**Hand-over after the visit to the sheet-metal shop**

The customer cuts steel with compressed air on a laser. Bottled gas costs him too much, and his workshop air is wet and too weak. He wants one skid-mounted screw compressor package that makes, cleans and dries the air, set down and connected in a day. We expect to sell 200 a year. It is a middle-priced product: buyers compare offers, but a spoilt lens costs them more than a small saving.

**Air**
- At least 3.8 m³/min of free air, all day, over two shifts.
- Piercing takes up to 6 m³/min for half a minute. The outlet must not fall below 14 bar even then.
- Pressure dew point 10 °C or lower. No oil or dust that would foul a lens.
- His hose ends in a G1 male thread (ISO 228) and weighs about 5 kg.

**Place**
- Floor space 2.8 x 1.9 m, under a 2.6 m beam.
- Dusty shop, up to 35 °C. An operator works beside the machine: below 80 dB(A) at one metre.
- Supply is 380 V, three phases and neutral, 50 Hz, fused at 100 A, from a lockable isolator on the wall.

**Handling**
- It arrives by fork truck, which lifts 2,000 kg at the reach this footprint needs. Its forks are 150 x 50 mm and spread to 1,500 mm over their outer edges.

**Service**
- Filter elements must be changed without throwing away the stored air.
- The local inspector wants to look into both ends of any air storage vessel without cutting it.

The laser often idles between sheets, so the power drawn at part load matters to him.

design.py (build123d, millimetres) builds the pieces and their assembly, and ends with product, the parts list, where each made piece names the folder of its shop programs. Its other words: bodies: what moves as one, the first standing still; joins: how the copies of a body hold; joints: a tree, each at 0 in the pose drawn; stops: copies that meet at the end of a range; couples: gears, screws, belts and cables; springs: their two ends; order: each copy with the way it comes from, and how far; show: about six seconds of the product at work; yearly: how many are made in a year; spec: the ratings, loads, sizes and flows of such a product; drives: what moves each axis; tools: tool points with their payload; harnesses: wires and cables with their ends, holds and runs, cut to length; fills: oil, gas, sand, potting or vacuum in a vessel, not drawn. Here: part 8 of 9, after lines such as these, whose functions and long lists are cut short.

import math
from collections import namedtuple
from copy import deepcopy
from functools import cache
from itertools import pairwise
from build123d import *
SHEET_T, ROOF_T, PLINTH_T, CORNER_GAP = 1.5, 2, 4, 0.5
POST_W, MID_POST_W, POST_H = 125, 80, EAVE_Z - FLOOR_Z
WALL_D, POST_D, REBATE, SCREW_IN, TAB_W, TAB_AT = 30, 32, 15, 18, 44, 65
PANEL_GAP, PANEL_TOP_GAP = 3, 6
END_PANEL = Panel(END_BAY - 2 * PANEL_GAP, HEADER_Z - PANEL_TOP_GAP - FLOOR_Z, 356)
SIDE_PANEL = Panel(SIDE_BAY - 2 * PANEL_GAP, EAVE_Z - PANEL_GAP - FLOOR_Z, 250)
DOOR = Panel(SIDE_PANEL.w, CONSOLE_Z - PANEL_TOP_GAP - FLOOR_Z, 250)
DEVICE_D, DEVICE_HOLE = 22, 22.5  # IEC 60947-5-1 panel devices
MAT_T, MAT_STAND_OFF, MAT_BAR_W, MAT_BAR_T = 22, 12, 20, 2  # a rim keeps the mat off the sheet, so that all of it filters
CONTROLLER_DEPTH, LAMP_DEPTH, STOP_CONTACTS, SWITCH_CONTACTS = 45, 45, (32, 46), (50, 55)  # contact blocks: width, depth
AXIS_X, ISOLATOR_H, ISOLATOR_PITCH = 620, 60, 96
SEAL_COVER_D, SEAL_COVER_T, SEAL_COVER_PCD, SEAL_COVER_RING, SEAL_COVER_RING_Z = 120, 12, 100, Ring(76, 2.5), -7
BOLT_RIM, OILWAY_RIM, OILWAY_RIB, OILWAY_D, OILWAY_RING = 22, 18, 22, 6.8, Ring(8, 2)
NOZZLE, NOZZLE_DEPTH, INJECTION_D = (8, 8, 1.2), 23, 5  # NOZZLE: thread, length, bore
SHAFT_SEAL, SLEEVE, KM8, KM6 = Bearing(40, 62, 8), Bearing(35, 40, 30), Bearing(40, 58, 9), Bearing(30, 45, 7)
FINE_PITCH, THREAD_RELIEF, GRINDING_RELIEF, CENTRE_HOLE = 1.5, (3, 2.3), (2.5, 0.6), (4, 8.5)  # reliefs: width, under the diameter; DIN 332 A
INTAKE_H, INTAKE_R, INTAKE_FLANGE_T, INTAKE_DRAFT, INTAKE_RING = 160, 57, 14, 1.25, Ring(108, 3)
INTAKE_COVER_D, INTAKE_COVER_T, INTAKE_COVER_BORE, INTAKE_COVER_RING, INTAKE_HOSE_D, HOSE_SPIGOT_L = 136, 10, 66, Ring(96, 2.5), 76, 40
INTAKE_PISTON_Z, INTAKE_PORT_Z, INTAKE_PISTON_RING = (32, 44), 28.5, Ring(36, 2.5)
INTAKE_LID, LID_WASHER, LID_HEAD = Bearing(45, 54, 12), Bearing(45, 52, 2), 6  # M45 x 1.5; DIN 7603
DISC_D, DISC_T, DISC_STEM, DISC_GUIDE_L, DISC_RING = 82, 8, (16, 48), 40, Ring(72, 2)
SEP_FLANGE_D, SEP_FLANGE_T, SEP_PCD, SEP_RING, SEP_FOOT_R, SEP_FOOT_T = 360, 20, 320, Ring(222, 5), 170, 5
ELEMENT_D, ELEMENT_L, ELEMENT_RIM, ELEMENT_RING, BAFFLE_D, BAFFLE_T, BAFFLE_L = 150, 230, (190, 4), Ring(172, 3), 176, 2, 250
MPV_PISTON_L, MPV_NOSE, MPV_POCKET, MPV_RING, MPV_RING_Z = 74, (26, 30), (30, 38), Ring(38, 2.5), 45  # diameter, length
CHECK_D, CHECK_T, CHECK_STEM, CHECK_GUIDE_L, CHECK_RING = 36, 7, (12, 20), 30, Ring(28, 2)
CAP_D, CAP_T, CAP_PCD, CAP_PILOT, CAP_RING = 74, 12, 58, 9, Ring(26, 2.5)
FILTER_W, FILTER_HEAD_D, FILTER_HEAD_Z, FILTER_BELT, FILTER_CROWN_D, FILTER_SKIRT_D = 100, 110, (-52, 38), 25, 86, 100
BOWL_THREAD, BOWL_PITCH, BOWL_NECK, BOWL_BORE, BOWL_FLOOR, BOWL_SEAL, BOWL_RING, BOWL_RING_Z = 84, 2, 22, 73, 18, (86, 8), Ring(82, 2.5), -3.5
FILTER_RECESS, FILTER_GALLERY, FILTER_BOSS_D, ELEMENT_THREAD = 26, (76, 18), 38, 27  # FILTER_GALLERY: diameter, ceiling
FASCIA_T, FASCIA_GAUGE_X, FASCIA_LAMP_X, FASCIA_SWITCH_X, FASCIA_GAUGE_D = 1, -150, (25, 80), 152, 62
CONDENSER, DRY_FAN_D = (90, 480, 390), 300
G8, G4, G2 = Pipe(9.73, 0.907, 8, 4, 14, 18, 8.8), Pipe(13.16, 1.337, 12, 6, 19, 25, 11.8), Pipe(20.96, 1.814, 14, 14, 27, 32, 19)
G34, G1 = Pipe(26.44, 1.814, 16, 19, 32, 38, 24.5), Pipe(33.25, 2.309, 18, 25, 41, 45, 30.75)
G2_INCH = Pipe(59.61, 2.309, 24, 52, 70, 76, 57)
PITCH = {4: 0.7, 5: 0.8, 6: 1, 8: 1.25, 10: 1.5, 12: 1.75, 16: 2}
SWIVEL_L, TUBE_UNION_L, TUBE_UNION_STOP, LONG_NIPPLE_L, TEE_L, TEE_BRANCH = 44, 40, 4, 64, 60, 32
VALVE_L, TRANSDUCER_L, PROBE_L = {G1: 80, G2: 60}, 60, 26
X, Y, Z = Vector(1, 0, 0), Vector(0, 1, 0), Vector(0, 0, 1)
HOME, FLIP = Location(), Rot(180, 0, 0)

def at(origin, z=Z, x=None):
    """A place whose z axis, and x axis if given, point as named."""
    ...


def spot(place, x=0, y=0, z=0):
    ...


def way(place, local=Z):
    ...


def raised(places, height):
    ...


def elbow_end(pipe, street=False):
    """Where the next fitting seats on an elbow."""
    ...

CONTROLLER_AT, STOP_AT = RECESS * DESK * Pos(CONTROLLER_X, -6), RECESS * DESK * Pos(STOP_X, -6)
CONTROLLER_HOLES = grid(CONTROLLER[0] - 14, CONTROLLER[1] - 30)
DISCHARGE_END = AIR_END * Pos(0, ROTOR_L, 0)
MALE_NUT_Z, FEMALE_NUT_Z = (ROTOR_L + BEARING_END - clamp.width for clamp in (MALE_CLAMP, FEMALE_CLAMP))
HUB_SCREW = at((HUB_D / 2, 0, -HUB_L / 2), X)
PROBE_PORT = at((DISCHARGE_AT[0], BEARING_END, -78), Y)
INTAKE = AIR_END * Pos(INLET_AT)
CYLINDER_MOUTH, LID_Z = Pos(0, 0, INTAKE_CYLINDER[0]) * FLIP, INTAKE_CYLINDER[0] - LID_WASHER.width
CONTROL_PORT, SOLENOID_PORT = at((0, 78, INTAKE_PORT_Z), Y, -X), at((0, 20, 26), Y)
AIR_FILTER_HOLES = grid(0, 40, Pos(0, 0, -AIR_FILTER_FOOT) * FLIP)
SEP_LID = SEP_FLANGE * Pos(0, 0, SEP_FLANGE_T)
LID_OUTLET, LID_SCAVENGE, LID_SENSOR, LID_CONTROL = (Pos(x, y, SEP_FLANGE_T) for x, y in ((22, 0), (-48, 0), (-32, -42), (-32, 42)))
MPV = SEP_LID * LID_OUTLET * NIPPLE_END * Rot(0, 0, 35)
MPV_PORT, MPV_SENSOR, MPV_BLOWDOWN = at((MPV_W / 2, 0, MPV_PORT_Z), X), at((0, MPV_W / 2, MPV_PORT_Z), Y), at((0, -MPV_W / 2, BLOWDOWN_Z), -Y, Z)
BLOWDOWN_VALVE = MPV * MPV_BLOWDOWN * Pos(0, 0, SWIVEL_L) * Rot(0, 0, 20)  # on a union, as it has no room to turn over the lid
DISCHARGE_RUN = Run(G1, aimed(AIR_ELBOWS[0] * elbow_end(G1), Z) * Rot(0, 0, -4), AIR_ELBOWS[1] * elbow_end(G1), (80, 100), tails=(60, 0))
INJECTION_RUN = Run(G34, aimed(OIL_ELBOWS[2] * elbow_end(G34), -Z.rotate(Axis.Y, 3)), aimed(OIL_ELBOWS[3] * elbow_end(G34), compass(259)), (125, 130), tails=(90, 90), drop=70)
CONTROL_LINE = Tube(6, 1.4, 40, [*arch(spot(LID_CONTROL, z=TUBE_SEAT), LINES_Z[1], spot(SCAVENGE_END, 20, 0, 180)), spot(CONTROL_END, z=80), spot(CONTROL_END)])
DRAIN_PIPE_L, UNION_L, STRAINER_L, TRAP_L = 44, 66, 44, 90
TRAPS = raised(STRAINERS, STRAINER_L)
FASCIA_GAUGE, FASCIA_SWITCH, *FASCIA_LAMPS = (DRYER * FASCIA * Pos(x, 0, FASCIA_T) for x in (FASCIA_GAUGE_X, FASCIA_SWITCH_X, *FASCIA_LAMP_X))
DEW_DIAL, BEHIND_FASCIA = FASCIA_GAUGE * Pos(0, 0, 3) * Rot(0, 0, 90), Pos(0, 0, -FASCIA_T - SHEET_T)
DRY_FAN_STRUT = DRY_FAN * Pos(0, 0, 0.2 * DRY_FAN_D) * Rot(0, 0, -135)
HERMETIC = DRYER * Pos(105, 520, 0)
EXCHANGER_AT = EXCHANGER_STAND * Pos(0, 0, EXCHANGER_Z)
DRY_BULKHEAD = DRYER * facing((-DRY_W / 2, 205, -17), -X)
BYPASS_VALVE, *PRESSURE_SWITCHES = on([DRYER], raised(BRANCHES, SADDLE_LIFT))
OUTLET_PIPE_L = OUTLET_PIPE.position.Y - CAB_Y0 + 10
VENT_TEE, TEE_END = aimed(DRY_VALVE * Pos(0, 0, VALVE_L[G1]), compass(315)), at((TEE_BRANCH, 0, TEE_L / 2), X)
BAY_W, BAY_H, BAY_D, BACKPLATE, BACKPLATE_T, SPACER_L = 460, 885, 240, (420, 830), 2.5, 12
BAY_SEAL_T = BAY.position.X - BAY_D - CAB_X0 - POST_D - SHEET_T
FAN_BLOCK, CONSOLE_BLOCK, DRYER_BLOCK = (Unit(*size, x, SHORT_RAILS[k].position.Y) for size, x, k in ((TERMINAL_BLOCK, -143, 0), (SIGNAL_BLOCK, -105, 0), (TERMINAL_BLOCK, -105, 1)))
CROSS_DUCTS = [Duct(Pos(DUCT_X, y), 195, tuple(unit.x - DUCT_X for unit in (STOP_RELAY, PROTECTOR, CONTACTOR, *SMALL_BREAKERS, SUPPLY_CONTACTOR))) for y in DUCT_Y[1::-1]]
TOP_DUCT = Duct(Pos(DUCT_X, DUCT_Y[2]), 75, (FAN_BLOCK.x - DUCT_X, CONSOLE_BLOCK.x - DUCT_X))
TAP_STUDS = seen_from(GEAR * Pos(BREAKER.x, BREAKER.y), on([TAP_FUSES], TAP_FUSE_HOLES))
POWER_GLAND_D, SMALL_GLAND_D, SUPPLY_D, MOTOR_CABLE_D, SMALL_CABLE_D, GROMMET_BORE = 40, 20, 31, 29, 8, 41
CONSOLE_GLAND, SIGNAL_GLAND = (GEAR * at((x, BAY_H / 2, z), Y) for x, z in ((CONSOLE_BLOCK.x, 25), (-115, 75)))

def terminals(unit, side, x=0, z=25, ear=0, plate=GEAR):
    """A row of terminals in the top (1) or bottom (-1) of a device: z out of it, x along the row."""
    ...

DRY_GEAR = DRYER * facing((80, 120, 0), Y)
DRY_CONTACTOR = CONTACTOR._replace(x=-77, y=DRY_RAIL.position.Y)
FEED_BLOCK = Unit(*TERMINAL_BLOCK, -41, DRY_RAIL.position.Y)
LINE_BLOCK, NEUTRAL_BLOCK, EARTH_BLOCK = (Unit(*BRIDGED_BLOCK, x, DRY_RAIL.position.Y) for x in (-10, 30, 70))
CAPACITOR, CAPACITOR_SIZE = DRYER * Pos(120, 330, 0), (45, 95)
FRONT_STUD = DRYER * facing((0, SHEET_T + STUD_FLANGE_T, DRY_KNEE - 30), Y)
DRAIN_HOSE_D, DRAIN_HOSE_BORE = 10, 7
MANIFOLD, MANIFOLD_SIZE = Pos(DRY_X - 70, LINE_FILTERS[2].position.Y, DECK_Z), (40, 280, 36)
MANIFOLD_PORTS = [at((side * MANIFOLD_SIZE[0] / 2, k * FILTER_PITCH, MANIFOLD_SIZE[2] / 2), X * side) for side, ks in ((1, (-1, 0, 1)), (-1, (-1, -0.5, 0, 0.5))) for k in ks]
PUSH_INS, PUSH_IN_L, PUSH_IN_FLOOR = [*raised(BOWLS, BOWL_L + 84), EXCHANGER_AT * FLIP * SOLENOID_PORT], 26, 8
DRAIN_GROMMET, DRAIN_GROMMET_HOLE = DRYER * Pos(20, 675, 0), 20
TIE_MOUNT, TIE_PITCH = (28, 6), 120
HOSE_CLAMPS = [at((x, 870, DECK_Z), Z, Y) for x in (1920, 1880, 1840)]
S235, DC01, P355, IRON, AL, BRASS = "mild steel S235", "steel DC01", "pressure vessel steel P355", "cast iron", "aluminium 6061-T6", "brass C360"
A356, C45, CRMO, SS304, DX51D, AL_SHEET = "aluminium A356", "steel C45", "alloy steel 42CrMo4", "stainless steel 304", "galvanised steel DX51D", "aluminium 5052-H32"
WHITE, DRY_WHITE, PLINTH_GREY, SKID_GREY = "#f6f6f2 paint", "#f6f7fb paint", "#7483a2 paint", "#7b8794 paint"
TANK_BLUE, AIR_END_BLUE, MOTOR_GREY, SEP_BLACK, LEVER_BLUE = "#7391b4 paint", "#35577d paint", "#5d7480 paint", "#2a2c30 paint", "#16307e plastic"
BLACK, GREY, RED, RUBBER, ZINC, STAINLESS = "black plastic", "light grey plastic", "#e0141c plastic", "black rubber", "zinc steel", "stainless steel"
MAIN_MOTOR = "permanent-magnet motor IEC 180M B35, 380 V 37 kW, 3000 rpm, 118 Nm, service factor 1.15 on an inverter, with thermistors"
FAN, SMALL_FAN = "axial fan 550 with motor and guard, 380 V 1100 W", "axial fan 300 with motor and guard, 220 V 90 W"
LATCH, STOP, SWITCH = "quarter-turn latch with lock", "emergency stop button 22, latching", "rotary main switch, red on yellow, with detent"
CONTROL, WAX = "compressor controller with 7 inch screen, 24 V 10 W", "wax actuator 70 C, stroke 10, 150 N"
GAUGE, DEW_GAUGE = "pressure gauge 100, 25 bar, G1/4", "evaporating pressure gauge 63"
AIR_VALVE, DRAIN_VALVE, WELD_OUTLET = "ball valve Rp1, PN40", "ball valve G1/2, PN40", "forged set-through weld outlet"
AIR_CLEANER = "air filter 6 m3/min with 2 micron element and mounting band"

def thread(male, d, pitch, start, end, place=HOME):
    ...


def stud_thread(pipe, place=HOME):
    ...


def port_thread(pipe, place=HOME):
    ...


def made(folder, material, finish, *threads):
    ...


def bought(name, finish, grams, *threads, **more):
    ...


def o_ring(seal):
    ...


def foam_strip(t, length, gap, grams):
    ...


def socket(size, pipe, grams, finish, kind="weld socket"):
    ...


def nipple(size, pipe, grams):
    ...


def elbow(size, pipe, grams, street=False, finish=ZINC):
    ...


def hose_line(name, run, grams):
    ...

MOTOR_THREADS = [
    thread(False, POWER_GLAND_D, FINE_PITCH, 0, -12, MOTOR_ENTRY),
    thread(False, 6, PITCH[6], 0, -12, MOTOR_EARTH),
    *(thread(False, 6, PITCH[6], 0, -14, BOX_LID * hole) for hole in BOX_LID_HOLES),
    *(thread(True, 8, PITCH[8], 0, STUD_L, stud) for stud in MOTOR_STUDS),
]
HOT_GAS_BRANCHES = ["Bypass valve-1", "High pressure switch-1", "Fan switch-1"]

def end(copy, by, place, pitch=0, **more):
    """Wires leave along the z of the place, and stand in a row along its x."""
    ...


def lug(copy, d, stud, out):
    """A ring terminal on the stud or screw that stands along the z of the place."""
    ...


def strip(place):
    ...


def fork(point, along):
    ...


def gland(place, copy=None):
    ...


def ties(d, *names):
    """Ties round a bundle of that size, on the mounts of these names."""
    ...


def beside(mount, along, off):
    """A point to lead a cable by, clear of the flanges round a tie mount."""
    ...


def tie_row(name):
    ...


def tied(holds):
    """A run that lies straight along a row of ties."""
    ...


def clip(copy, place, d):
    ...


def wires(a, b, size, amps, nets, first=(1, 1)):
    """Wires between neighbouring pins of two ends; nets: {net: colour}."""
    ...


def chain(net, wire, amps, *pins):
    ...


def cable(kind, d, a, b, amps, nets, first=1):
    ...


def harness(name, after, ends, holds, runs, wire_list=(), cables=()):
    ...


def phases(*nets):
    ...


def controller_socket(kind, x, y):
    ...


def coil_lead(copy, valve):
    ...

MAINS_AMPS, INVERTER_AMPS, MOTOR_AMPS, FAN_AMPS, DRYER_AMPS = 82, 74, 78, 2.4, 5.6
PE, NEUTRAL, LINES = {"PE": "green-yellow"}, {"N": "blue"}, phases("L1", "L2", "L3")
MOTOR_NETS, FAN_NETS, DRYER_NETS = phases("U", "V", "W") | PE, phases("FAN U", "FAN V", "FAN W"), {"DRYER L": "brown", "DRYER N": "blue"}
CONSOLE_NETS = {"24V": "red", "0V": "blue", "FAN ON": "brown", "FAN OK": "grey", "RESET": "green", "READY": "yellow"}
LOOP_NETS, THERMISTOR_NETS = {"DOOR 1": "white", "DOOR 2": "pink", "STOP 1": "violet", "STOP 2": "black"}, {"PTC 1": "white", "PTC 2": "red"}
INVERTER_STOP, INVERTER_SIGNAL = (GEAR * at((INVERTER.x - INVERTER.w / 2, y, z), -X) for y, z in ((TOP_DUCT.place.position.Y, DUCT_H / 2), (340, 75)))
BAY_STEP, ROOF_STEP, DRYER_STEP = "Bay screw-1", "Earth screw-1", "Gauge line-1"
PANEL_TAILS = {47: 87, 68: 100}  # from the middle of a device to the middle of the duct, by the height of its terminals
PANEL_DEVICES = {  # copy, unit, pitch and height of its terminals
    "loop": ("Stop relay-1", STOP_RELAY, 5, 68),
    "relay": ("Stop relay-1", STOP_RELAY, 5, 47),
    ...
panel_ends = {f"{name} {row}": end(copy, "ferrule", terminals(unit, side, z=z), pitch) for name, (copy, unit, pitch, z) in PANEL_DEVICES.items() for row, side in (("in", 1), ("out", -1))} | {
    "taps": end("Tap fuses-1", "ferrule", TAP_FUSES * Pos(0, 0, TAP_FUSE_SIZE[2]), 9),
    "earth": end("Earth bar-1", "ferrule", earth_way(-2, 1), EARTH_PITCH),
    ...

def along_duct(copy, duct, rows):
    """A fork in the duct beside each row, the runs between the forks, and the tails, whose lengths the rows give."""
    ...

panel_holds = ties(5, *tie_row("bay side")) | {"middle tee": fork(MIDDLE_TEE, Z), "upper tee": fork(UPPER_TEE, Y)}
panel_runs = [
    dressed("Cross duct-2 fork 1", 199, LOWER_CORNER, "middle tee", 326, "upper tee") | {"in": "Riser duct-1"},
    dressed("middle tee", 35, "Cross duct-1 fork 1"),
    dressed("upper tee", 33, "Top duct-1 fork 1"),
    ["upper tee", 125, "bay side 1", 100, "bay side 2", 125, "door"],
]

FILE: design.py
for forks, runs in (
    along_duct("Cross duct-1", CROSS_DUCTS[0], {f"{name} in": PANEL_TAILS[z] - unit.h // 2 for name, (_, unit, _, z) in PANEL_DEVICES.items()} | {"taps": 32}),
    along_duct("Cross duct-2", CROSS_DUCTS[1], {f"{name} out": PANEL_TAILS[z] - unit.h // 2 for name, (_, unit, _, z) in PANEL_DEVICES.items()} | {"dryer block": 35, "earth": 61}),
    along_duct("Top duct-1", TOP_DUCT, {"fan block": 42, "console block": 42, "transformer": 71, "torque off": 55}),
):
    panel_holds |= forks
    panel_runs += runs
CONTROL_WIRE = "0.75 mm2 red"
panel_wires = [
    *wires("taps", "protector in", 4, FAN_AMPS + DRYER_AMPS, LINES, (2, 1)),
    *wires("taps", "dryer breaker in", 4, DRYER_AMPS, NEUTRAL, (1, 2)),
    *wires("protector in", "control breaker in", 4, 0.3, phases("L1", "L2")),
    *chain("L3", "4 mm2 grey", DRYER_AMPS, "protector in.3", "dryer breaker in.1"),
    *wires("protector out", "contactor in", 1.5, FAN_AMPS, phases("FAN 1", "FAN 2", "FAN 3")),
    *wires("contactor out", "fan block", 1.5, FAN_AMPS, FAN_NETS),
    *wires("control breaker out", "transformer", 1.5, 0.3, phases("PRIMARY 1", "PRIMARY 2")),
    *wires("dryer breaker out", "supply in", 1.5, DRYER_AMPS, {"DRYER 1": "brown", "DRYER 2": "blue"}),
    *wires("supply out", "dryer block", 1.5, DRYER_AMPS, DRYER_NETS),
    *(wires("earth", row, 1.5, 0, PE, pins)[0] for row, pins in (("fan block", (1, 4)), ("dryer block", (2, 3)), ("transformer", (3, 5)))),
    *chain("24V", CONTROL_WIRE, 1.2, "console block.1", "transformer.3", "loop in.1", "relay in.3", "protector in.4"),
    *chain("0V", "0.75 mm2 blue", 1.2, "console block.2", "transformer.4", "loop out.1", "contactor out.4", "supply out.4"),
    *chain("FAN ON", CONTROL_WIRE, 0.3, "console block.3", "relay in.4"),
    *chain("FAN COIL", CONTROL_WIRE, 0.3, "relay out.4", "contactor in.4"),
    *chain("FAN OK", CONTROL_WIRE, 0.01, "protector out.4", "console block.4"),
    *chain("DRYER COIL", CONTROL_WIRE, 0.3, "relay out.3", "supply in.4"),
    *wires("loop in", "door", 0.75, 0.05, {"LOOP 1": "red", "LOOP 2": "red"}, (2, 1)),
    *wires("door", "console block", 0.75, 0.05, {"DOOR 1": "red", "DOOR 2": "red"}, (3, 7)),
    *wires("console block", "loop out", 0.75, 0.05, {"STOP 1": "red", "STOP 2": "red"}, (9, 2)),
    *chain("RESET", CONTROL_WIRE, 0.05, "console block.5", "contactor out.5"),
    *chain("RESET 1", CONTROL_WIRE, 0.05, "contactor in.5", "supply in.5"),
    *chain("RESET 2", CONTROL_WIRE, 0.05, "supply out.5", "loop out.4"),
    *chain("READY", CONTROL_WIRE, 0.01, "loop in.4", "console block.6"),
    *wires("torque off", "relay in", 0.75, 0.05, {"STO FEED 1": "red", "STO FEED 2": "red"}),
    *wires("relay out", "torque off", 0.75, 0.05, {"STO 1": "red", "STO 2": "red"}, (1, 3)),
]

RAIL_TIES, POST_TIES, PLINTH_TIES = (tie_row(name) for name in ("rail", "post", "plinth"))
LINE_LEGS = [SEP_LID * at(a, (b - a).normalized()) for a, b in pairwise(CONTROL_LINE.points[1:4])]
LINE_TIES = [{f"{name} {k + 1}": leg * Pos(0, 0, first + k * TIE_PITCH) for k in range(count)} for leg, (name, first, count) in zip(LINE_LEGS, (("line top", 100, 3), ("line drop", 50, 4)))]
MOUNT_LOOP = 235  # left free, for the air end to move on its rubber mounts
control_harnesses = [
    harness("Backplate wiring", BAY_STEP, panel_ends, panel_holds, panel_runs, panel_wires),
    harness(
        "Console cable",
        "Cable grommet-1",
        {
            "block": end("Console terminal-1", "ferrule", terminals(CONSOLE_BLOCK, 1), 6),
            "strip": strip(CONSOLE_GLAND * Pos(0, 0, 60)),
            "controller": controller_socket("pluggable 5.08 6", 45, -30) | {"fitted_in_place": True},
            "stop": end("Stop contacts-1", "ferrule", STOP_AT * Pos(0, 0, -SHEET_T - STOP_CONTACTS[1]) * FLIP, 7),
        },
        {"gland": gland(CONSOLE_GLAND), "fork": fork(spot(CONTROLLER_AT, 28, -30, -CONTROLLER_DEPTH - 65), -Y)},
        [["block", 148, "gland", 56, "strip"], ["strip", 145, "fork", 65, "controller"], {"via": ["fork", 150, "stop"], "cover": "spiral"}],
        [
            *wires("strip", "controller", 0.5, 1.2, CONSOLE_NETS),
            *wires("strip", "stop", 0.5, 0.05, LOOP_NETS, (7, 1)),
        ],
        [cable("10x0.5 cable", SMALL_CABLE_D, "block", "strip", 1.2, CONSOLE_NETS | LOOP_NETS)],
    ),
    harness(
        "Signal cable",
        "Cable grommet-1",
        {"inverter": end("Inverter-1", "ferrule", INVERTER_SIGNAL, 5), "controller": controller_socket("pluggable 3.81 3", -60, -20) | {"fitted_in_place": True}},
        {"gland": gland(SIGNAL_GLAND)},
        [["inverter", 145, "gland", 150, "controller"]],
        cables=[cable("3x0.5 screened cable", SMALL_CABLE_D, "inverter", "controller", 0.05, {"RS485 A": "white", "RS485 B": "brown", "RS485 GND": "green"})],
    ),
    harness(
        "Field cables",
        ROOF_STEP,
        {
            "inputs": controller_socket("pluggable 3.81 7", -55, 45),
            "outputs": controller_socket("pluggable 5.08 4", 0, 45),
            "sump": end("Transducer-1", "M12 4", SEP_LID * LID_SENSOR * Pos(0, 0, TRANSDUCER_L), keyed="labels and length"),
            "line": end("Transducer-2", "M12 4", MPV * MPV_SENSOR * Pos(0, 0, TRANSDUCER_L), keyed="labels and length"),
            "probe": end("Temperature probe-1", "lead", DISCHARGE_END * PROBE_PORT * at((-5, 0, PROBE_L - 6), -X)),
            "load": coil_lead("Load solenoid-1", INTAKE * CONTROL_PORT),
            "blowdown": coil_lead("Blowdown solenoid-1", BLOWDOWN_VALVE),
        },
        ties(14, *RAIL_TIES[:5])
        | ties(5.5, "rail 6", "header", *POST_TIES, *PLINTH_TIES)
        | {name: {"tie": "Control line-1", "at": place.position + Y * CONTROL_LINE.d, "along": way(place)} for leg in LINE_TIES for name, place in leg.items()},
        [
            ["inputs", 275, "rail 1"],
            ["outputs", 305, "rail 1"],
            tied(RAIL_TIES[:5]),
            ["rail 3", 340, "sump"],
            ["rail 2", 350, "blowdown"],
            ["rail 5", 395, "line"],
            ["rail 5", 240, beside("rail 5", 50, 50) - Z * 50, *tied(LINE_TIES[0]), 78, *tied(LINE_TIES[1]), MOUNT_LOOP, "load"],
            ["rail 5", 121, "rail 6", 160, "header", 240, beside("header", -100, 50), beside("post 1", 50, 35), "post 1"],
            [*tied(POST_TIES), 225, beside(POST_TIES[-1], -85, 50), *tied(PLINTH_TIES), MOUNT_LOOP, "probe"],
        ],
        cables=[
            cable("2x0.34 screened cable", 5.1, "inputs", "sump", 0.02, {"SUMP +": "brown", "SUMP mA": "white"}),
            cable("2x0.34 screened cable", 5.1, "inputs", "line", 0.02, {"LINE +": "brown", "LINE mA": "white"}, 3),
            cable("3x0.34 screened cable", 5.2, "inputs", "probe", 0.01, {"PT100 A": "white", "PT100 B": "red", "PT100 SENSE": "blue"}, 5),
            cable("2x0.75 cable", 5.6, "outputs", "load", 0.35, {"LOAD": "brown", "LOAD 0V": "blue"}),
            cable("2x0.75 cable", 5.6, "outputs", "blowdown", 0.35, {"BLOWDOWN": "brown", "BLOWDOWN 0V": "blue"}, 3),
        ],
    ),
]

FLOOR_TIES, CONDENSER_TIES = tie_row("floor"), tie_row("condenser")
LOOM_Y, LIVE, RETURN = 215, "1.5 mm2 brown", "1.5 mm2 blue"
DRYER_ROWS = {
    "feed": ("Terminal-3", FEED_BLOCK, 6),
    "live": ("Distribution block-1", LINE_BLOCK, 6),
    "neutral": ("Distribution block-2", NEUTRAL_BLOCK, 6),
    "earth": ("Distribution block-3", EARTH_BLOCK, 6),
    "contactor in": ("Dryer contactor-1", DRY_CONTACTOR, 10),
}
dryer_loom = harness(
    "Dryer loom",
    DRYER_STEP,
    {name: end(copy, "ferrule", terminals(unit, 1, plate=DRY_GEAR), pitch) for name, (copy, unit, pitch) in DRYER_ROWS.items()}
    | {
        "contactor out": end("Dryer contactor-1", "ferrule", terminals(DRY_CONTACTOR, -1, plate=DRY_GEAR), 10),
        "switch": end("Switch contacts-1", "ferrule", FASCIA_SWITCH * BEHIND_FASCIA * Pos(0, 0, -SWITCH_CONTACTS[1]) * FLIP, 10),
        "alarm": end("Alarm lamp-1", "ferrule", FASCIA_LAMPS[0] * Pos(0, 0, -LAMP_DEPTH) * FLIP, 10),
        "run": end("Run lamp-1", "ferrule", FASCIA_LAMPS[1] * Pos(0, 0, -LAMP_DEPTH) * FLIP, 10),
        "capacitor": end("Capacitor-1", "spade 6.3", CAPACITOR * Pos(0, 0, CAPACITOR_SIZE[1]), 11),
        "compressor": end("Refrigerant compressor-1", "spade 6.3", HERMETIC * at((0, -48, 290), -Y), 9),
        "fan": end("Dryer fan frame-1", "lead", DRY_FAN_STRUT * at((0.08 * DRY_FAN_D, 0, 12), X)),
        "drain": coil_lead("Dryer drain-1", EXCHANGER_AT * FLIP),
        "front": lug("Earth stud-1", 5, FRONT_STUD, X),
    }
    | {name: end(HOT_GAS_BRANCHES[k + 1], "lead", PRESSURE_SWITCHES[k] * at((0, -10, 52), -Y)) for k, name in enumerate(("trip", "fan switch"))},
    {f"over {name}": fork(spot(DRY_GEAR, DRYER_ROWS[name][1].x, LOOM_Y, 25), X) for name in ("earth", "neutral", "live")}
    | {"fascia": fork(spot(DRY_GEAR, LINE_BLOCK.x, 440, 20), Z)}
    | {"strut": {"tie": "Dryer fan frame-1", "at": spot(DRY_FAN_STRUT, 0.35 * DRY_FAN_D, 0, 5.5), "along": way(DRY_FAN_STRUT, X)}}
    | ties(12, *FLOOR_TIES)
    | ties(10, "dryer plate", *CONDENSER_TIES),
    [
        {"via": ["fascia", 140, "dryer plate", 100, "over live", 42, "over neutral", 42, "over earth", 270, *tied(FLOOR_TIES[:3]), 180, *tied(CONDENSER_TIES)], "cover": "ties"},
        *(["over earth", 59, "earth"], ["over neutral", 59, "neutral"], ["over live", 59, "live"], ["over live", 70, "feed"], ["over live", 92, "contactor in"]),
        *(["fascia", 140, "switch"], ["fascia", 150, "alarm"], ["fascia", 130, "run"], ["fascia", 180, "front"]),
        *({"via": via, "cover": "sleeve"} for via in (["floor 1", 280, "contactor out"], ["floor 1", 230, "capacitor"], ["floor 1", 405, "compressor"])),
        *({"via": via, "cover": "sleeve"} for via in (["floor 1", 140, "strut", 85, "fan"], [*tied(FLOOR_TIES[2:]), 385, "drain"])),
        *(["condenser 3", 275, "trip"], ["condenser 3", 245, "fan switch"]),
    ],
    [
        *wires("feed", "switch", 1.5, DRYER_AMPS, DRYER_NETS),
        *(["PE", f"earth.{k}", pin, "1.5 mm2 green-yellow", 0] for k, pin in enumerate(("feed.3", "compressor.4", "fan.3", "drain.3", "front.1"), 1)),
        *(["LIVE", f"live.{k}", pin, LIVE, amps] for k, (pin, amps) in enumerate((("switch.3", DRYER_AMPS), ("contactor in.1", 5), ("contactor in.3", 0.02), ("trip.1", 0.05), ("fan switch.1", 0.45), ("drain.1", 0.05)), 1)),
        *(["RETURN", f"neutral.{k}", pin, RETURN, amps] for k, (pin, amps) in enumerate((("switch.4", DRYER_AMPS), ("contactor in.2", 5), ("contactor out.4", 0.05), ("alarm.2", 0.04), ("fan.2", 0.45), ("drain.2", 0.05)), 1)),
        *chain("RETURN", RETURN, 0.02, "alarm.2", "run.2"),
        *chain("RUNNING", LIVE, 0.02, "contactor out.3", "run.1"),
        *chain("COIL", LIVE, 0.05, "trip.2", "contactor in.4"),
        *chain("TRIPPED", LIVE, 0.02, "trip.3", "alarm.1"),
        *chain("DRYER FAN", LIVE, 0.45, "fan switch.2", "fan.1"),
        *chain("COMMON", LIVE, 5, "contactor out.1", "compressor.1"),
        *chain("MAIN WINDING", RETURN, 5, "contactor out.2", "capacitor.1"),
        *chain("MAIN WINDING", RETURN, 4, "capacitor.2", "compressor.2"),
        *chain("START WINDING", "1.5 mm2 black", 3, "capacitor.3", "compressor.3"),
    ],
)


def drain_hose(name, port, copy, place, via, holds=None, **more):
    ends = {"drain": end(copy, "fitting", place, **more), "manifold": end("Drain manifold-1", "fitting", MANIFOLD * MANIFOLD_PORTS[port])}
    return harness(f"{name} drain", "Manifold screw-1", ends, holds or {}, [["drain", *via, "manifold"]], cables=[{"kind": "white PU hose 10x7", "d": DRAIN_HOSE_D, "from": "drain", "to": "manifold"}])


PUSH_IN_SEATS, HOSE_HOLDS = raised(PUSH_INS, PUSH_IN_FLOOR), [{"clip": clip(f"Drain clip-{k}", place, DRAIN_HOSE_D)} for k, place in enumerate(HOSE_CLAMPS, 1)]
drain_hoses = [
    *(drain_hose(f"Line filter {k + 2}", k, f"Drain fitting-{k + 2}", PUSH_IN_SEATS[k + 1], [430]) for k in range(3)),
    drain_hose("Dryer", 3, "Drain fitting-5", PUSH_IN_SEATS[4], [770, spot(DRAIN_GROMMET, z=30), spot(DRAIN_GROMMET, z=-30), "clip", 250], HOSE_HOLDS[0], after=DRYER_STEP),
    drain_hose("Wet receiver", 4, "Drain bulkhead-1", DRY_BULKHEAD * Pos(0, 0, -22) * FLIP, [175, *tied(tie_row("drain")), 530, "clip", 325], HOSE_HOLDS[1] | ties(DRAIN_HOSE_D, *tie_row("drain"))),
    drain_hose("Prefilter", 5, "Drain fitting-1", PUSH_IN_SEATS[0], [595, *tied(tie_row("receiver")), 660, "clip", 395], HOSE_HOLDS[2] | ties(DRAIN_HOSE_D, *tie_row("receiver"))),
    drain_hose("Dry receiver", 6, "Drain trap-2", TRAPS[1] * Pos(0, 0, TRAP_L - 12), [310]),
]

product = {
    "name": "Skid-mounted screw compressor package, 37 kW, 16 bar",
    "yearly": 200,
    "pieces": {
        # Skid
        "Long beam": made("long_beam", S235, SKID_GREY),
        "End beam": made("end_beam", S235, SKID_GREY),
        "Cross beam": made("cross_beam", S235, SKID_GREY),
        "Fork tube": made("fork_tube", S235, "#34383d paint"),
        "Deck": made("deck", S235, "#a0a2b4 paint"),
        "Anchor bar": made("anchor_bar", S235, SKID_GREY),
        "Deck nut": bought("flanged weld nut ISO 21670 M8", SKID_GREY, 12, thread(False, 8, PITCH[8], 0, 10), material=S235),
        # Cabinet
        "Plinth": made("plinth", S235, PLINTH_GREY),
        "Stiffener": made("stiffener", S235, PLINTH_GREY),
        "Mount pad": made("mount_pad", S235, PLINTH_GREY),
        "Plinth nut": {"bought": "CLINCH M6"},
        "Plinth washer": {"bought": "ISO7089 M16"},
        "Plinth bolt": {"bought": "ISO4017 M16x30"},
        "Entry post": made("entry_post", DC01, WHITE),
        "Corner post": made("corner_post", DC01, WHITE),
        "Middle post": made("middle_post", DC01, WHITE),
        "Post screw": {"bought": "ISO7380 M6x10"},
        "Post nut": {"bought": "CLINCH M6"},
        "Front header": made("front_header", DC01, WHITE),
        "Rear header": made("rear_header", DC01, WHITE),
        "Console panel": made("console_panel", DC01, WHITE),
        "Console recess": made("console_recess", DC01, WHITE),
        "Header screw": {"bought": "ISO7380 M6x10"},
        "Roof": made("roof", DC01, WHITE),
        "Roof nut": {"bought": "CLINCH M6"},
        "Roof screw": {"bought": "ISO7380 M6x10"},
        "Intake panel": made("intake_panel", DC01, WHITE),
        "Rear panel": made("rear_panel", DC01, WHITE),
        "Electrical door": made("electrical_door", DC01, WHITE),
        "Side panel": made("side_panel", DC01, WHITE),
        "Filter mat": bought("open-cell dust filter mat G2, 680 x 660 x 10, on a foam rim 20 x 14, pressed to 12", "black foam", 180, material="foam"),
        "Door mat": bought("open-cell dust filter mat G3, 400 x 280 x 10, on a foam rim 20 x 14, pressed to 12", "black foam", 50, material="foam"),
        "Mat stud": bought("weld stud M5 x 12 with spacer collar 13 x 22", "copper", 25, thread(True, 5, PITCH[5], MAT_BAR_T / 2, 12), material=S235),
        "Mat nut": {"bought": "DIN466 M5"},
        "Rear lining": made("rear_lining", "foam", "black foam"),
        "Side lining": made("side_lining", "foam", "black foam"),
        "Panel peg": bought("locating pin 8 x 14, M6", ZINC, 7, thread(True, 6, 1, 0, -8)),
        "Panel seal": foam_strip(3, POST_H, POST_D - WALL_D, 4),
        "Header seal": foam_strip(8, END_PANEL.w, PANEL_TOP_GAP, 7),
        "Console seal": foam_strip(8, DOOR.w, PANEL_TOP_GAP, 4),
        "Roof seal": foam_strip(4, SIDE_PANEL.w, PANEL_GAP, 2),
        "Latch body": bought(LATCH, "chrome", 55, thread(True, DEVICE_D, 1.5, 0, -22)),
        "Latch knob": bought(LATCH, BLACK, 35, thread(True, 8, 1.25, -WALL_D, -WALL_D - 10)),
        "Latch nut": bought("panel nut M22 x 1.5", ZINC, 10, thread(False, DEVICE_D, 1.5, 0, 5)),
        "Latch cam": bought("ramped latch tongue 60 with lock nut M8", ZINC, 43, thread(False, 8, 1.25, 0, -9)),
        "Cable grommet": bought("grommet 46 x 41", "#1d2a44 rubber", 18, material="rubber"),
        "Outlet grommet": bought("grommet 58 x 40", RUBBER, 22, material="rubber"),
        "Controller": bought(CONTROL, BLACK, 850, *(thread(False, 4, 0.7, 0, 8, p) for p in CONTROLLER_HOLES)),
        "Controller screen": bought(CONTROL, "#dfe8e6 plastic", 50),
        "Controller screw": {"bought": "ISO7380 M4x8"},
        "Stop body": bought(STOP, BLACK, 30, thread(True, DEVICE_D, 1.5, 0, -20)),
        "Stop button": bought(STOP, RED, 20),
        "Stop contacts": bought("contact block 2 NC, 240 V 3 A", BLACK, 35, thread(False, DEVICE_D, 1.5, 0, -20)),
        # Cooler and fan
        "Cooler core": bought("brazed bar-and-plate cooler core 600 x 700 x 90, oil and air, 20 bar", "aluminium", 24000, material="aluminium 3003-H14"),
        "Cooler tank": made("cooler_tank", AL, "aluminium"),
        "Cooler rail": made("cooler_rail", S235, PLINTH_GREY),
        "Cooler bolt": {"bought": "ISO4017 M8x16"},
        "Rail nut": {"bought": "CLINCH M6"},
        "Rail screw": {"bought": "ISO7380 M6x10"},
        "Air baffle": made("air_baffle", "foam", "black foam"),
        "Fan shroud": made("fan_shroud", DC01, PLINTH_GREY),
        "Shroud screw": {"bought": "ISO7380 M6x10"},
        "Fan nut": {"bought": "CLINCH M6"},
        "Fan frame": bought(FAN, "black paint", 11000),
        "Fan rotor": bought(FAN, "black paint", 5000),
        "Fan screw": {"bought": "ISO7380 M6x10"},
        # Drive train
        "Isolator": bought("vibration mount 70 x 60, M12, 1.2 kN", "black paint", 620, thread(False, 12, 1.75, ISOLATOR_H, ISOLATOR_H - 24)),
        "Isolator screw": {"bought": "ISO4762 M8x20"},
        "Motor": bought(MAIN_MOTOR, MOTOR_GREY, 161500, *MOTOR_THREADS),
        "Motor terminal nut": {"bought": "ISO4032 M8"},
        "Terminal box lid": bought("terminal box lid 170 x 160 with gasket", MOTOR_GREY, 420),
        "Terminal box screw": {"bought": "ISO4762 M6x16"},
        "Motor shaft": bought(MAIN_MOTOR, "steel", 3000),
        "Mount washer": {"bought": "ISO7089 M12"},
        "Motor foot bolt": {"bought": "ISO4017 M12x40"},
        "Motor flange bolt": {"bought": "ISO4017 M16x35"},
        "Motor key": bought("parallel key DIN 6885 A 14 x 9 x 40", "steel", 37),
        "Motor hub": bought("jaw coupling hub 42, bore 48", "blackened steel", 2100, thread(False, 8, 1.25, 0, -19, HUB_SCREW)),
        "Motor hub screw": {"bought": "ISO4026 M8x16"},
        "Spider": bought("jaw coupling spider 42, 98 Shore A, 450 Nm", "red rubber", 80, material="rubber PU"),
        "Rotor key": bought("parallel key DIN 6885 A 10 x 8 x 40", "steel", 24),
        "Rotor hub": bought("jaw coupling hub 42, bore 35", "blackened steel", 2400, thread(False, 8, 1.25, 0, -26, HUB_SCREW)),
        "Rotor hub screw": {"bought": "ISO4026 M8x16"},
        "Bell housing": made("bell_housing", IRON, MOTOR_GREY),
        "Bell screw": {"bought": "ISO4762 M12x40"},
        "Air end foot": made("air_end_foot", S235, PLINTH_GREY),
        "Air end bolt": {"bought": "ISO4017 M12x20"},
        "Mount bolt": {"bought": "ISO4017 M12x25"},
        # Air end
        "Rotor housing": made("rotor_housing", IRON, AIR_END_BLUE),
        "Male rotor": made("male_rotor", CRMO, "steel", thread(True, KM8.bore, 1.5, MALE_NUT_Z, MALE_NUT_Z + KM8.width + 3)),
        "Female rotor": made("female_rotor", CRMO, "steel", thread(True, KM6.bore, 1.5, FEMALE_NUT_Z, FEMALE_NUT_Z + KM6.width + 3)),
        "Male suction bearing outer": bought("cylindrical roller bearing NU2208 C3", "steel", 350),
        "Male suction bearing inner": bought("cylindrical roller bearing NU2208 C3", "steel", 140),
        "Male discharge bearing outer": bought("cylindrical roller bearing NU2308 C3", "steel", 700),
        "Male discharge bearing inner": bought("cylindrical roller bearing NU2308 C3", "steel", 240),
        "Male thrust bearing outer": bought("angular-contact ball bearing 7308 B, for universal matching, light preload", "steel", 430),
        "Male thrust bearing inner": bought("angular-contact ball bearing 7308 B, for universal matching, light preload", "steel", 190),
        "Female suction bearing outer": bought("cylindrical roller bearing NU2206 C3", "steel", 190),
        "Female suction bearing inner": bought("cylindrical roller bearing NU2206 C3", "steel", 70),
        "Female discharge bearing outer": bought("cylindrical roller bearing NU2306 C3", "steel", 400),
        "Female discharge bearing inner": bought("cylindrical roller bearing NU2306 C3", "steel", 130),
        "Female thrust bearing outer": bought("angular-contact ball bearing 7306 B, for universal matching, light preload", "steel", 240),
        "Female thrust bearing inner": bought("angular-contact ball bearing 7306 B, for universal matching, light preload", "steel", 100),
        "Male clamp ring": made("male_clamp_ring", C45, "steel"),
        "Male lock nut": bought("self-locking shaft nut KM8", "steel", 85, thread(False, KM8.bore, 1.5, 0, KM8.width)),
        "Female clamp ring": made("female_clamp_ring", C45, "steel"),
        "Female lock nut": bought("self-locking shaft nut KM6", "steel", 43, thread(False, KM6.bore, 1.5, 0, KM6.width)),
        "Male shim": bought("shim ring DIN 988 40 x 50 x 1", "steel", 5.5),
        "Female shim": bought("shim ring DIN 988 30 x 42 x 1", "steel", 5.3),
        "Bearing nozzle": bought("orifice screw M8 x 8, bore 1.2", "brass", 2.8, thread(True, NOZZLE[0], PITCH[NOZZLE[0]], 0, -NOZZLE[1])),
        "Eye bolt": bought("eye bolt DIN 580 M10, 230 kg", ZINC, 110, thread(True, 10, PITCH[10], 0, -17)),
        "Discharge housing": made("discharge_housing", IRON, AIR_END_BLUE),
        "Housing ring": bought("O-ring 200 x 2.5, laid in an oval groove", RUBBER, 6, material="rubber FKM"),
        "Outlet cover ring": bought("O-ring 150 x 2, laid in an oval groove", RUBBER, 3, material="rubber FKM"),
        "Oilway ring": o_ring(OILWAY_RING),

        "Oilway plug": bought("plug G1/8 with seal", ZINC, 15, stud_thread(G8)),
        "Housing dowel": {"bought": "ISO2338 8x30"},
        "Housing screw": {"bought": "ISO4762 M12x45"},
        "Outlet cover": made("outlet_cover", IRON, AIR_END_BLUE),
        "Outlet cover screw": {"bought": "ISO4762 M8x30"},
        "Seal sleeve": bought("ground sleeve IR 35 x 40 x 30", "steel", 68),
        "Seal cover": made("seal_cover", C45, "blackened steel"),
        "Shaft seal": bought("pressure lip seal 40 x 62 x 8, FKM with a PTFE lip, 25 bar", RUBBER, 30, material="rubber FKM"),
        "Seal cover ring": o_ring(SEAL_COVER_RING),
        "Seal cover screw": {"bought": "ISO4762 M8x25"},
        "Temperature probe": bought("temperature sensor Pt100, G1/4, with cable", STAINLESS, 45, stud_thread(G4)),
        # Intake
        "Intake body": made("intake_body", A356, "aluminium", thread(False, INTAKE_LID.bore, FINE_PITCH, 0, 1 - INTAKE_LID.width, CYLINDER_MOUTH)),
        "Intake screw": {"bought": "ISO4762 M10x30"},
        "Intake ring": o_ring(INTAKE_RING),
        "Lid washer": bought("sealing ring DIN 7603 A 36 x 42 x 2", "copper", 6.5, material="copper"),
        "Intake piston": made("intake_piston", BRASS, "brass"),
        "Intake piston ring": o_ring(INTAKE_PISTON_RING),
        "Piston spring": made("piston_spring", "spring steel", "steel"),
        "Intake lid": made("intake_lid", BRASS, "brass", thread(True, INTAKE_LID.bore, FINE_PITCH, THREAD_RELIEF[0], INTAKE_LID.width)),
        "Disc spring": made("disc_spring", "spring steel", "steel"),
        "Intake disc": made("intake_disc", AL, "aluminium"),
        "Intake disc ring": o_ring(DISC_RING),
        "Intake cover": made("intake_cover", A356, "aluminium"),
        "Intake cover ring": o_ring(INTAKE_COVER_RING),
        "Intake cover screw": {"bought": "ISO4762 M6x22"},
        "Load solenoid": bought("solenoid valve 3/2, normally open, G1/8, 24 V 8 W, 20 bar, with cable", BLACK, 320, stud_thread(G8), port_thread(G4, SOLENOID_PORT)),
        "Air filter bracket": made("air_filter_bracket", S235, PLINTH_GREY),
        "Bracket bolt": {"bought": "ISO4017 M8x16"},
        "Air filter": bought(AIR_CLEANER, BLACK, 1600, *(thread(False, 8, 1.25, 0, -14, p) for p in AIR_FILTER_HOLES)),
        "Air cartridge": bought(AIR_CLEANER, "#e6cf8a plastic", 950),
        "Dust cap": bought(AIR_CLEANER, BLACK, 350),
        "Air filter bolt": {"bought": "ISO4017 M8x16"},
        "Intake hose": bought("rubber elbow hose 76", RUBBER, 380, material="rubber EPDM"),
        "Hose clip": bought("worm-drive hose clip 80 to 100", STAINLESS, 40),
        # Separator and oil circuit
        "Separator shell": made("separator_shell", P355, SEP_BLACK),
        "Separator head": made("separator_head", P355, SEP_BLACK),
        "Separator flange": made("separator_flange", P355, SEP_BLACK),
        "Separator baffle": made("separator_baffle", S235, "steel"),
        "Separator foot": made("separator_foot", S235, SEP_BLACK),
        "Separator foot bolt": {"bought": "ISO4017 M8x20"},
        "Swirl socket": socket("G1 x 96", G1, 750, SEP_BLACK),
        "Separator socket": socket("G1", G1, 320, SEP_BLACK),
        "Separator relief socket": socket("G3/4", G34, 250, SEP_BLACK),
        "Separator drain socket": socket("G1/2", G2, 210, SEP_BLACK),
        "Dip tube": made("dip_tube", S235, "steel"),
        "Separator element": bought("oil separator element 150 x 230, glass fibre, earthed", ZINC, 1900),
        "Element ring": o_ring(ELEMENT_RING),
        "Separator ring": o_ring(SEP_RING),
        "Separator lid": made("separator_lid", P355, ZINC),
        "Separator lid washer": {"bought": "ISO7089 M16"},
        "Separator lid bolt": {"bought": "ISO4017 M16x45"},
        "Sight glass": bought("oil sight glass G1, 25 bar", "brass", 150, stud_thread(G1)),
        "Filler plug": bought("plug G1 with seal", ZINC, 210, stud_thread(G1)),
        "Oil drain plug": bought("plug G1/2 with seal", ZINC, 75, stud_thread(G2)),
        "Transducer": bought("pressure transducer 25 bar, 4 to 20 mA, G1/4", STAINLESS, 90, stud_thread(G4)),
        "Tube fitting": bought("compression fitting G1/4 x 6", ZINC, 40, stud_thread(G4)),
        "Scavenge valve": bought("check valve with nozzle 1, G1/4 to compression 6", "brass", 90, stud_thread(G4)),
        "Scavenge pick up": made("scavenge_pick_up", SS304, STAINLESS),
        "Scavenge union": bought("straight compression union 6", ZINC, 35),
        "Scavenge line": bought("PTFE hose DN3 x 1090 in stainless braid, 6 outside, with steel stubs 6, 40 bar at 200 C", STAINLESS, 90, flexible=True),
        "Control line": bought("PTFE hose DN3 x 1190 in stainless braid, 6 outside, with steel stubs 6, 40 bar at 200 C", STAINLESS, 100, flexible=True),
        "Separator nipple": nipple("G1", G1, 190),
        "Pressure valve body": made("pressure_valve_body", AL, "aluminium"),
        "Check disc": made("check_disc", BRASS, "brass"),
        "Check ring": o_ring(CHECK_RING),
        "Check spring": made("check_spring", "spring steel", "steel"),
        "Blowdown union": bought("pipe union G1/8", ZINC, 70, port_thread(G8, FLIP), stud_thread(G8, Pos(0, 0, SWIVEL_L) * FLIP)),
        "Blowdown solenoid": bought("solenoid valve 2/2, normally open, G1/8, orifice 2.5, 24 V 8 W, 20 bar, with cable", BLACK, 320, stud_thread(G8), port_thread(G4, SOLENOID_PORT)),
        "Silencer": bought("sintered silencer G1/4", "brass", 35, stud_thread(G4)),
        "Pressure valve piston": made("pressure_valve_piston", BRASS, "brass"),
        "Pressure valve ring": o_ring(MPV_RING),
        "Pressure valve spring": made("pressure_valve_spring", "spring steel", "steel"),
        "Pressure valve cap": made("pressure_valve_cap", AL, "aluminium"),
        "Pressure valve screw": {"bought": "ISO4762 M6x22"},
        "Thermostat block": made("thermostat_block", AL, "aluminium"),
        "Thermostat sleeve": made("thermostat_sleeve", BRASS, "brass"),
        "Wax element": bought(WAX, "copper", 22),
        "Wax pin": bought(WAX, STAINLESS, 5),
        "Thermostat spring": made("thermostat_spring", "spring steel", "steel"),
        "Thermostat cap": made("thermostat_cap", AL, "aluminium"),
        "Thermostat ring": o_ring(CAP_RING),
        "Thermostat screw": {"bought": "ISO4762 M6x22"},
        "Filter spigot": bought("filter nipple G3/4 to 1-12 UNF", ZINC, 75, stud_thread(G34), thread(True, 25.4, 2.117, 0, 18)),
        "Oil filter": bought("spin-on oil filter 96 x 210, gasket 62 x 71, 25 bar", "white paint", 1000, thread(False, 25.4, 2.117, 0, 20)),
        "Air elbow": elbow("G1", G1, 420),
        "Oil elbow": elbow("G3/4", G34, 260),
        "Oil nipple": nipple("G3/4", G34, 120),
        "Discharge hose": hose_line("hot-oil hose DN25 x 510, 40 bar, with one 60 degree tail", DISCHARGE_RUN, 1300),
        "Aftercooler pipe": made("aftercooler_pipe", S235, ZINC),
        "Hot oil pipe": made("hot_oil_pipe", S235, ZINC),
        "Cool oil pipe": made("cool_oil_pipe", S235, ZINC),
        "Air pipe nut": bought("union nut G1 with sleeve and face seal, for pipe 28", ZINC, 130, thread(False, G1.d, G1.pitch, 2, G1.length + 2)),
        "Oil pipe nut": bought("union nut G3/4 with sleeve and face seal, for pipe 22", ZINC, 75, thread(False, G34.d, G34.pitch, 2, G34.length + 2)),
        "Injection hose": hose_line("hot-oil hose DN19 x 620, 40 bar, with two long-drop 90 degree tails", INJECTION_RUN, 600),
        # Electrical bay
        "Electrical bay": made("electrical_bay", DC01, PLINTH_GREY),
        "Bay screw": {"bought": "ISO7380 M6x10"},
        "Bay nut": {"bought": "CLINCH M6"},
        "Backplate spacer": bought("spacer 15 x 6.6 x 12", ZINC, 13),
        "Backplate": made("backplate", DX51D, ZINC),
        "Backplate screw": {"bought": "ISO4762 M6x22"},
        "Inverter": bought("inverter 380 V 45 kW 91 A, two-channel STO, with push-through heat sink and fan", "dark grey plastic", 18000),
        "Sink gasket": bought("self-adhesive EPDM foam frame 238 x 368 x 18, pressed to 12", "black foam", 25, material="foam"),
        "Exit filter": bought("cabinet exit filter 160 x 160 with G3 mat, IP54", GREY, 170),
        "Exit filter screw": {"bought": "TAPPING 4.8x13"},
        "Bay seal": foam_strip(2, BAY_H, BAY_SEAL_T, 3),
        "Bay top seal": bought("self-adhesive EPDM foam channel 32 x 32 x 445", "black foam", 40, material="foam"),
        "Tap fuses": bought("fused tap block for the main breaker, 3 x 16 A gG 10 x 38 and a neutral link, 500 V", GREY, 150),
        "Tap screw": {"bought": "ISO4762 M4x20"},
        "Main breaker": bought("lockable moulded-case circuit breaker 4 x 100 A, set to 90 A, with tap terminals", GREY, 1700, *(thread(False, 4, PITCH[4], 0, -8, stud) for stud in TAP_STUDS)),
        "Transformer": bought("control transformer 380 V to 24 V, 100 VA, with 4 A fuse and earth link", "blackened steel", 2200),
        "Earth bar": bought("earth bar, 7 ways to 35 mm2", "brass", 260),
        "DIN rail": bought("DIN rail 35 x 7.5 x 200", ZINC, 68),
        "Short rail": bought("DIN rail 35 x 7.5 x 100", ZINC, 34),
        "Gear screw": {"bought": "ISO7380 M5x8"},
        "Stop relay": bought("safety relay 24 V, two channels with cross-fault detection, monitored reset, 4 NO, clip-on", "yellow plastic", 170),
        "Fan protector": bought("motor protector 1.6 to 2.5 A with auxiliary contact and twin terminals, clip-on", GREY, 260),
        "Fan contactor": bought("contactor 9 A with NC mirror contact, coil 24 V, clip-on", GREY, 320),
        "Supply contactor": bought("contactor 12 A with NC mirror contact, coil 24 V, clip-on", GREY, 320),
        "Control breaker": bought("compact circuit breaker 2 x 1 A in one module, curve D, clip-on", GREY, 230),
        "Circuit breaker": bought("compact circuit breaker 2 x 10 A in one module, clip-on", GREY, 230),
        "Terminal": bought("terminal block, 4 separate ways of 4 mm2, clip-on", GREY, 45),
        "Console terminal": bought("terminal block, 10 separate ways of 2.5 mm2, clip-on", GREY, 85),
        "Riser duct": bought("self-adhesive slotted duct 40 x 60 x 535", GREY, 130),
        "Cross duct": bought("self-adhesive slotted duct 40 x 60 x 195", GREY, 48),
        "Top duct": bought("self-adhesive slotted duct 40 x 60 x 75", GREY, 19),
        "Riser duct lid": bought("duct lid 40 x 535", GREY, 54),
        "Cross duct lid": bought("duct lid 40 x 195", GREY, 20),
        "Top duct lid": bought("duct lid 40 x 75", GREY, 8),
        "Door switch": bought("coded magnetic safety switch with leads, two contacts, 24 V, on within 12 mm", RED, 20),
        "Door magnet": bought("coded magnet for safety switch", RED, 10),
        "Switch rivet": {"bought": "RIVET 3x7.5"},
        "Earth washer": bought("serrated lock washer DIN 6798 A 6.4", ZINC, 0.3),
        "Earth screw": {"bought": "ISO7380 M6x10"},
        "Tie mount": bought("self-adhesive cable tie mount 28 x 28", "white plastic", 2),
        "Cable clip": bought("P-clip 8, for M8", ZINC, 8),
        "Drain clip": bought("P-clip 10, for M8", ZINC, 9),
        "Clip screw": {"bought": "ISO4762 M8x12"},
        "Power gland": bought("cable gland M40 x 1.5", BLACK, 60, thread(True, POWER_GLAND_D, 1.5, 0, -12)),
        "Motor gland": bought("EMC cable gland M40 x 1.5", "chrome", 170, thread(True, POWER_GLAND_D, 1.5, 0, -12)),
        "Power gland nut": bought("gland nut M40 x 1.5", BLACK, 8, thread(False, POWER_GLAND_D, 1.5, 0, 7)),
        "Small gland": bought("cable gland M20 x 1.5", BLACK, 12, thread(True, SMALL_GLAND_D, 1.5, 0, -12)),
        "Small gland nut": bought("gland nut M20 x 1.5", BLACK, 3, thread(False, SMALL_GLAND_D, 1.5, 0, 6)),
        # Receivers
        "Receiver shell": made("receiver_shell", P355, TANK_BLUE),
        "Top head": made("top_head", P355, TANK_BLUE),
        "Bottom head": made("bottom_head", P355, TANK_BLUE),
        "Girth weld": bought("submerged-arc welding wire ISO 14171-A S 42 S2Si, drawn as laid in the seam", TANK_BLUE, 1090, material=P355),  # weld metal, of which only the wire is bought
        "Leg cheek": made("leg_cheek", S235, TANK_BLUE),
        "Leg foot": made("leg_foot", S235, TANK_BLUE),
        "Leg washer": {"bought": "ISO7089 M16"},
        "Leg bolt": {"bought": "ISO4017 M16x35"},
        "Lug": made("lug", S235, TANK_BLUE),
        "Nameplate bracket": made("nameplate_bracket", S235, TANK_BLUE),
        "Nameplate": made("nameplate", AL_SHEET, "#4f8aa6 paint"),
        "Nameplate rivet": {"bought": "RIVET 3x4"},
        "Backing ring": made("backing_ring", P355, "steel"),
        "Inspection socket": socket("G2", G2_INCH, 820, TANK_BLUE, WELD_OUTLET),
        "Inspection plug": bought("plug G2 with seal", ZINC, 800, stud_thread(G2_INCH)),
        "Air socket": socket("G1", G1, 365, TANK_BLUE, WELD_OUTLET),
        "Relief socket": socket("G3/4", G34, 290, TANK_BLUE, WELD_OUTLET),
        "Gauge socket": socket("G1/4", G4, 265, TANK_BLUE, WELD_OUTLET),
        "Drain socket": socket("G1/2", G2, 210, TANK_BLUE),
        "Port plug": bought("plug G1 with seal", ZINC, 210, stud_thread(G1)),
        "Gauge case": bought(GAUGE, "black paint", 330, stud_thread(G4)),
        "Gauge dial": bought(GAUGE, "#cfe3ea paint", 15),
        "Gauge pointer": bought(GAUGE, "black paint", 1),
        "Gauge window": bought(GAUGE, "clear", 15),
        "Relief elbow": elbow("G3/4", G34, 260),
        "Safety valve": bought("safety valve G3/4, 17.6 bar", "brass", 520, port_thread(G34, FLIP)),
        "Drain elbow": elbow("G1/2", G2, 160, finish="#33496e paint"),
        "Drain tee": bought("adjustable branch tee G1/2", "#33496e paint", 230, stud_thread(G2), *(stud_thread(G2, Rot(0, 0, a) * elbow_end(G2) * FLIP) for a in (0, 180))),
        "Drain pipe": bought("pipe extension G1/2 x 44", "#33496e paint", 130, port_thread(G2, FLIP), stud_thread(G2, Pos(0, 0, DRAIN_PIPE_L) * FLIP)),
        "Drain union": bought("pipe union G1/2", STAINLESS, 260, port_thread(G2, FLIP), stud_thread(G2, Pos(0, 0, UNION_L) * FLIP)),
        "Drain valve": bought(DRAIN_VALVE, "brass", 170, port_thread(G2, FLIP), port_thread(G2, Pos(0, 0, VALVE_L[G2]))),
        "Drain lever": bought(DRAIN_VALVE, LEVER_BLUE, 60),
        "Strainer": bought("strainer G1/2", "brass", 140, stud_thread(G2), port_thread(G2, Pos(0, 0, STRAINER_L))),
        "Drain trap": bought("automatic float drain G1/2, 20 bar", "black paint", 380, stud_thread(G2)),
        "Drain tube": bought("PU hose 10 x 7", "white plastic", 20, material="TPU", flexible=True),
        # Air line
        "Outlet pipe": made("outlet_pipe", SS304, STAINLESS, stud_thread(G1), port_thread(G1, Pos(0, 0, OUTLET_PIPE_L))),
        "Street elbow": elbow("G1", G1, 430, True, STAINLESS),
        "Brass elbow": elbow("G1, brass", G1, 460, True, "brass"),
        "Line nipple": nipple("G1", G1, 190),
        "Long nipple": bought("long hexagon nipple G1 x 100", ZINC, 590, stud_thread(G1), stud_thread(G1, Pos(0, 0, LONG_NIPPLE_L) * FLIP)),
        "Vent tee": bought("male reducing tee G1 x G1/2 x G1", ZINC, 600, stud_thread(G1), stud_thread(G1, Pos(0, 0, TEE_L) * FLIP), stud_thread(G2, TEE_END * FLIP)),
        "Air valve": bought(AIR_VALVE, STAINLESS, 480, port_thread(G1, FLIP), port_thread(G1, Pos(0, 0, VALVE_L[G1]))),
        "Air lever": bought(AIR_VALVE, LEVER_BLUE, 170),
        "Bent tail": bought("swivel hose tail G1 x DN20, 60 degrees", "brass", 620, stud_thread(G1), material=BRASS),
        "Hose tail": bought("swivel hose tail G1 x DN20", "brass", 480, stud_thread(G1), material=BRASS),
        "Delivery hose": bought("air hose DN20 x 675, 25 bar", "#3c4048 rubber", 420, material="rubber NBR", flexible=True),
        "Wet air hose": bought("air hose DN20 x 890, 25 bar", "#3c4048 rubber", 570, material="rubber NBR", flexible=True),
        "Dry air pipe": made("dry_air_pipe", SS304, STAINLESS),
        "Filter head": made("filter_head", A356, "black paint", thread(False, BOWL_THREAD, BOWL_PITCH, FILTER_HEAD_Z[0] + BOWL_SEAL[1], FILTER_HEAD_Z[0] + BOWL_NECK)),
        "Filter bowl": made("filter_bowl", A356, "black paint", thread(True, BOWL_THREAD, BOWL_PITCH, -BOWL_NECK / 2, -BOWL_NECK)),
        "Bowl ring": o_ring(BOWL_RING),
        "Line element": bought("coalescing filter element 56 x 135", "white plastic", 140, thread(True, ELEMENT_THREAD, FINE_PITCH, -FILTER_RECESS, -FILTER_RECESS - 10)),
        "Filter drain": bought("automatic filter drain G1/4, 20 bar", "#14172e plastic", 120, stud_thread(G4), port_thread(G4, Pos(0, 0, 84))),
        "Drain fitting": bought("push-in fitting G1/4 for tube 10, 20 bar", "brass", 35, stud_thread(G4)),
        "Drain manifold": bought("condensate manifold, 7 push-in inlets 10 with check valves, outlet G1/2", "aluminium", 1000),
        "Manifold screw": {"bought": "ISO4762 M8x12"},
        "Filter stand": made("filter_stand", S235, SKID_GREY),
        "Stand screw": {"bought": "ISO4762 M8x20"},
        "Filter head screw": {"bought": "ISO4762 M6x16"},
        # Dryer
        "Dryer foot": made("dryer_foot", DC01, DRY_WHITE),
        "Dryer floor": made("dryer_floor", DC01, DRY_WHITE),
        "Dryer foot screw": {"bought": "ISO4762 M8x16"},
        "Dryer front": made("dryer_front", DC01, DRY_WHITE),
        "Dryer back": made("dryer_back", DC01, DRY_WHITE),
        "Dryer sill screw": {"bought": "TAPPING 4.8x13"},
        "Dryer left side": made("dryer_left_side", DC01, DRY_WHITE),
        "Dryer right side": made("dryer_right_side", DC01, DRY_WHITE),
        "Dryer side screw": {"bought": "TAPPING 4.8x13", "finish": "blackened steel"},
        "Dryer lid": made("dryer_lid", DC01, "#c4c7cc paint"),
        "Dryer lid screw": {"bought": "TAPPING 4.8x13"},
        "Dryer fascia": made("dryer_fascia", AL_SHEET, "#74719f paint"),
        "Dew gauge case": bought(DEW_GAUGE, "chrome", 150, thread(True, FASCIA_GAUGE_D, 1.5, 0, -20)),
        "Dew gauge dial": bought(DEW_GAUGE, "white paint", 8),
        "Dew gauge pointer": bought(DEW_GAUGE, "black paint", 0.3),
        "Dew gauge window": bought(DEW_GAUGE, "clear", 7),
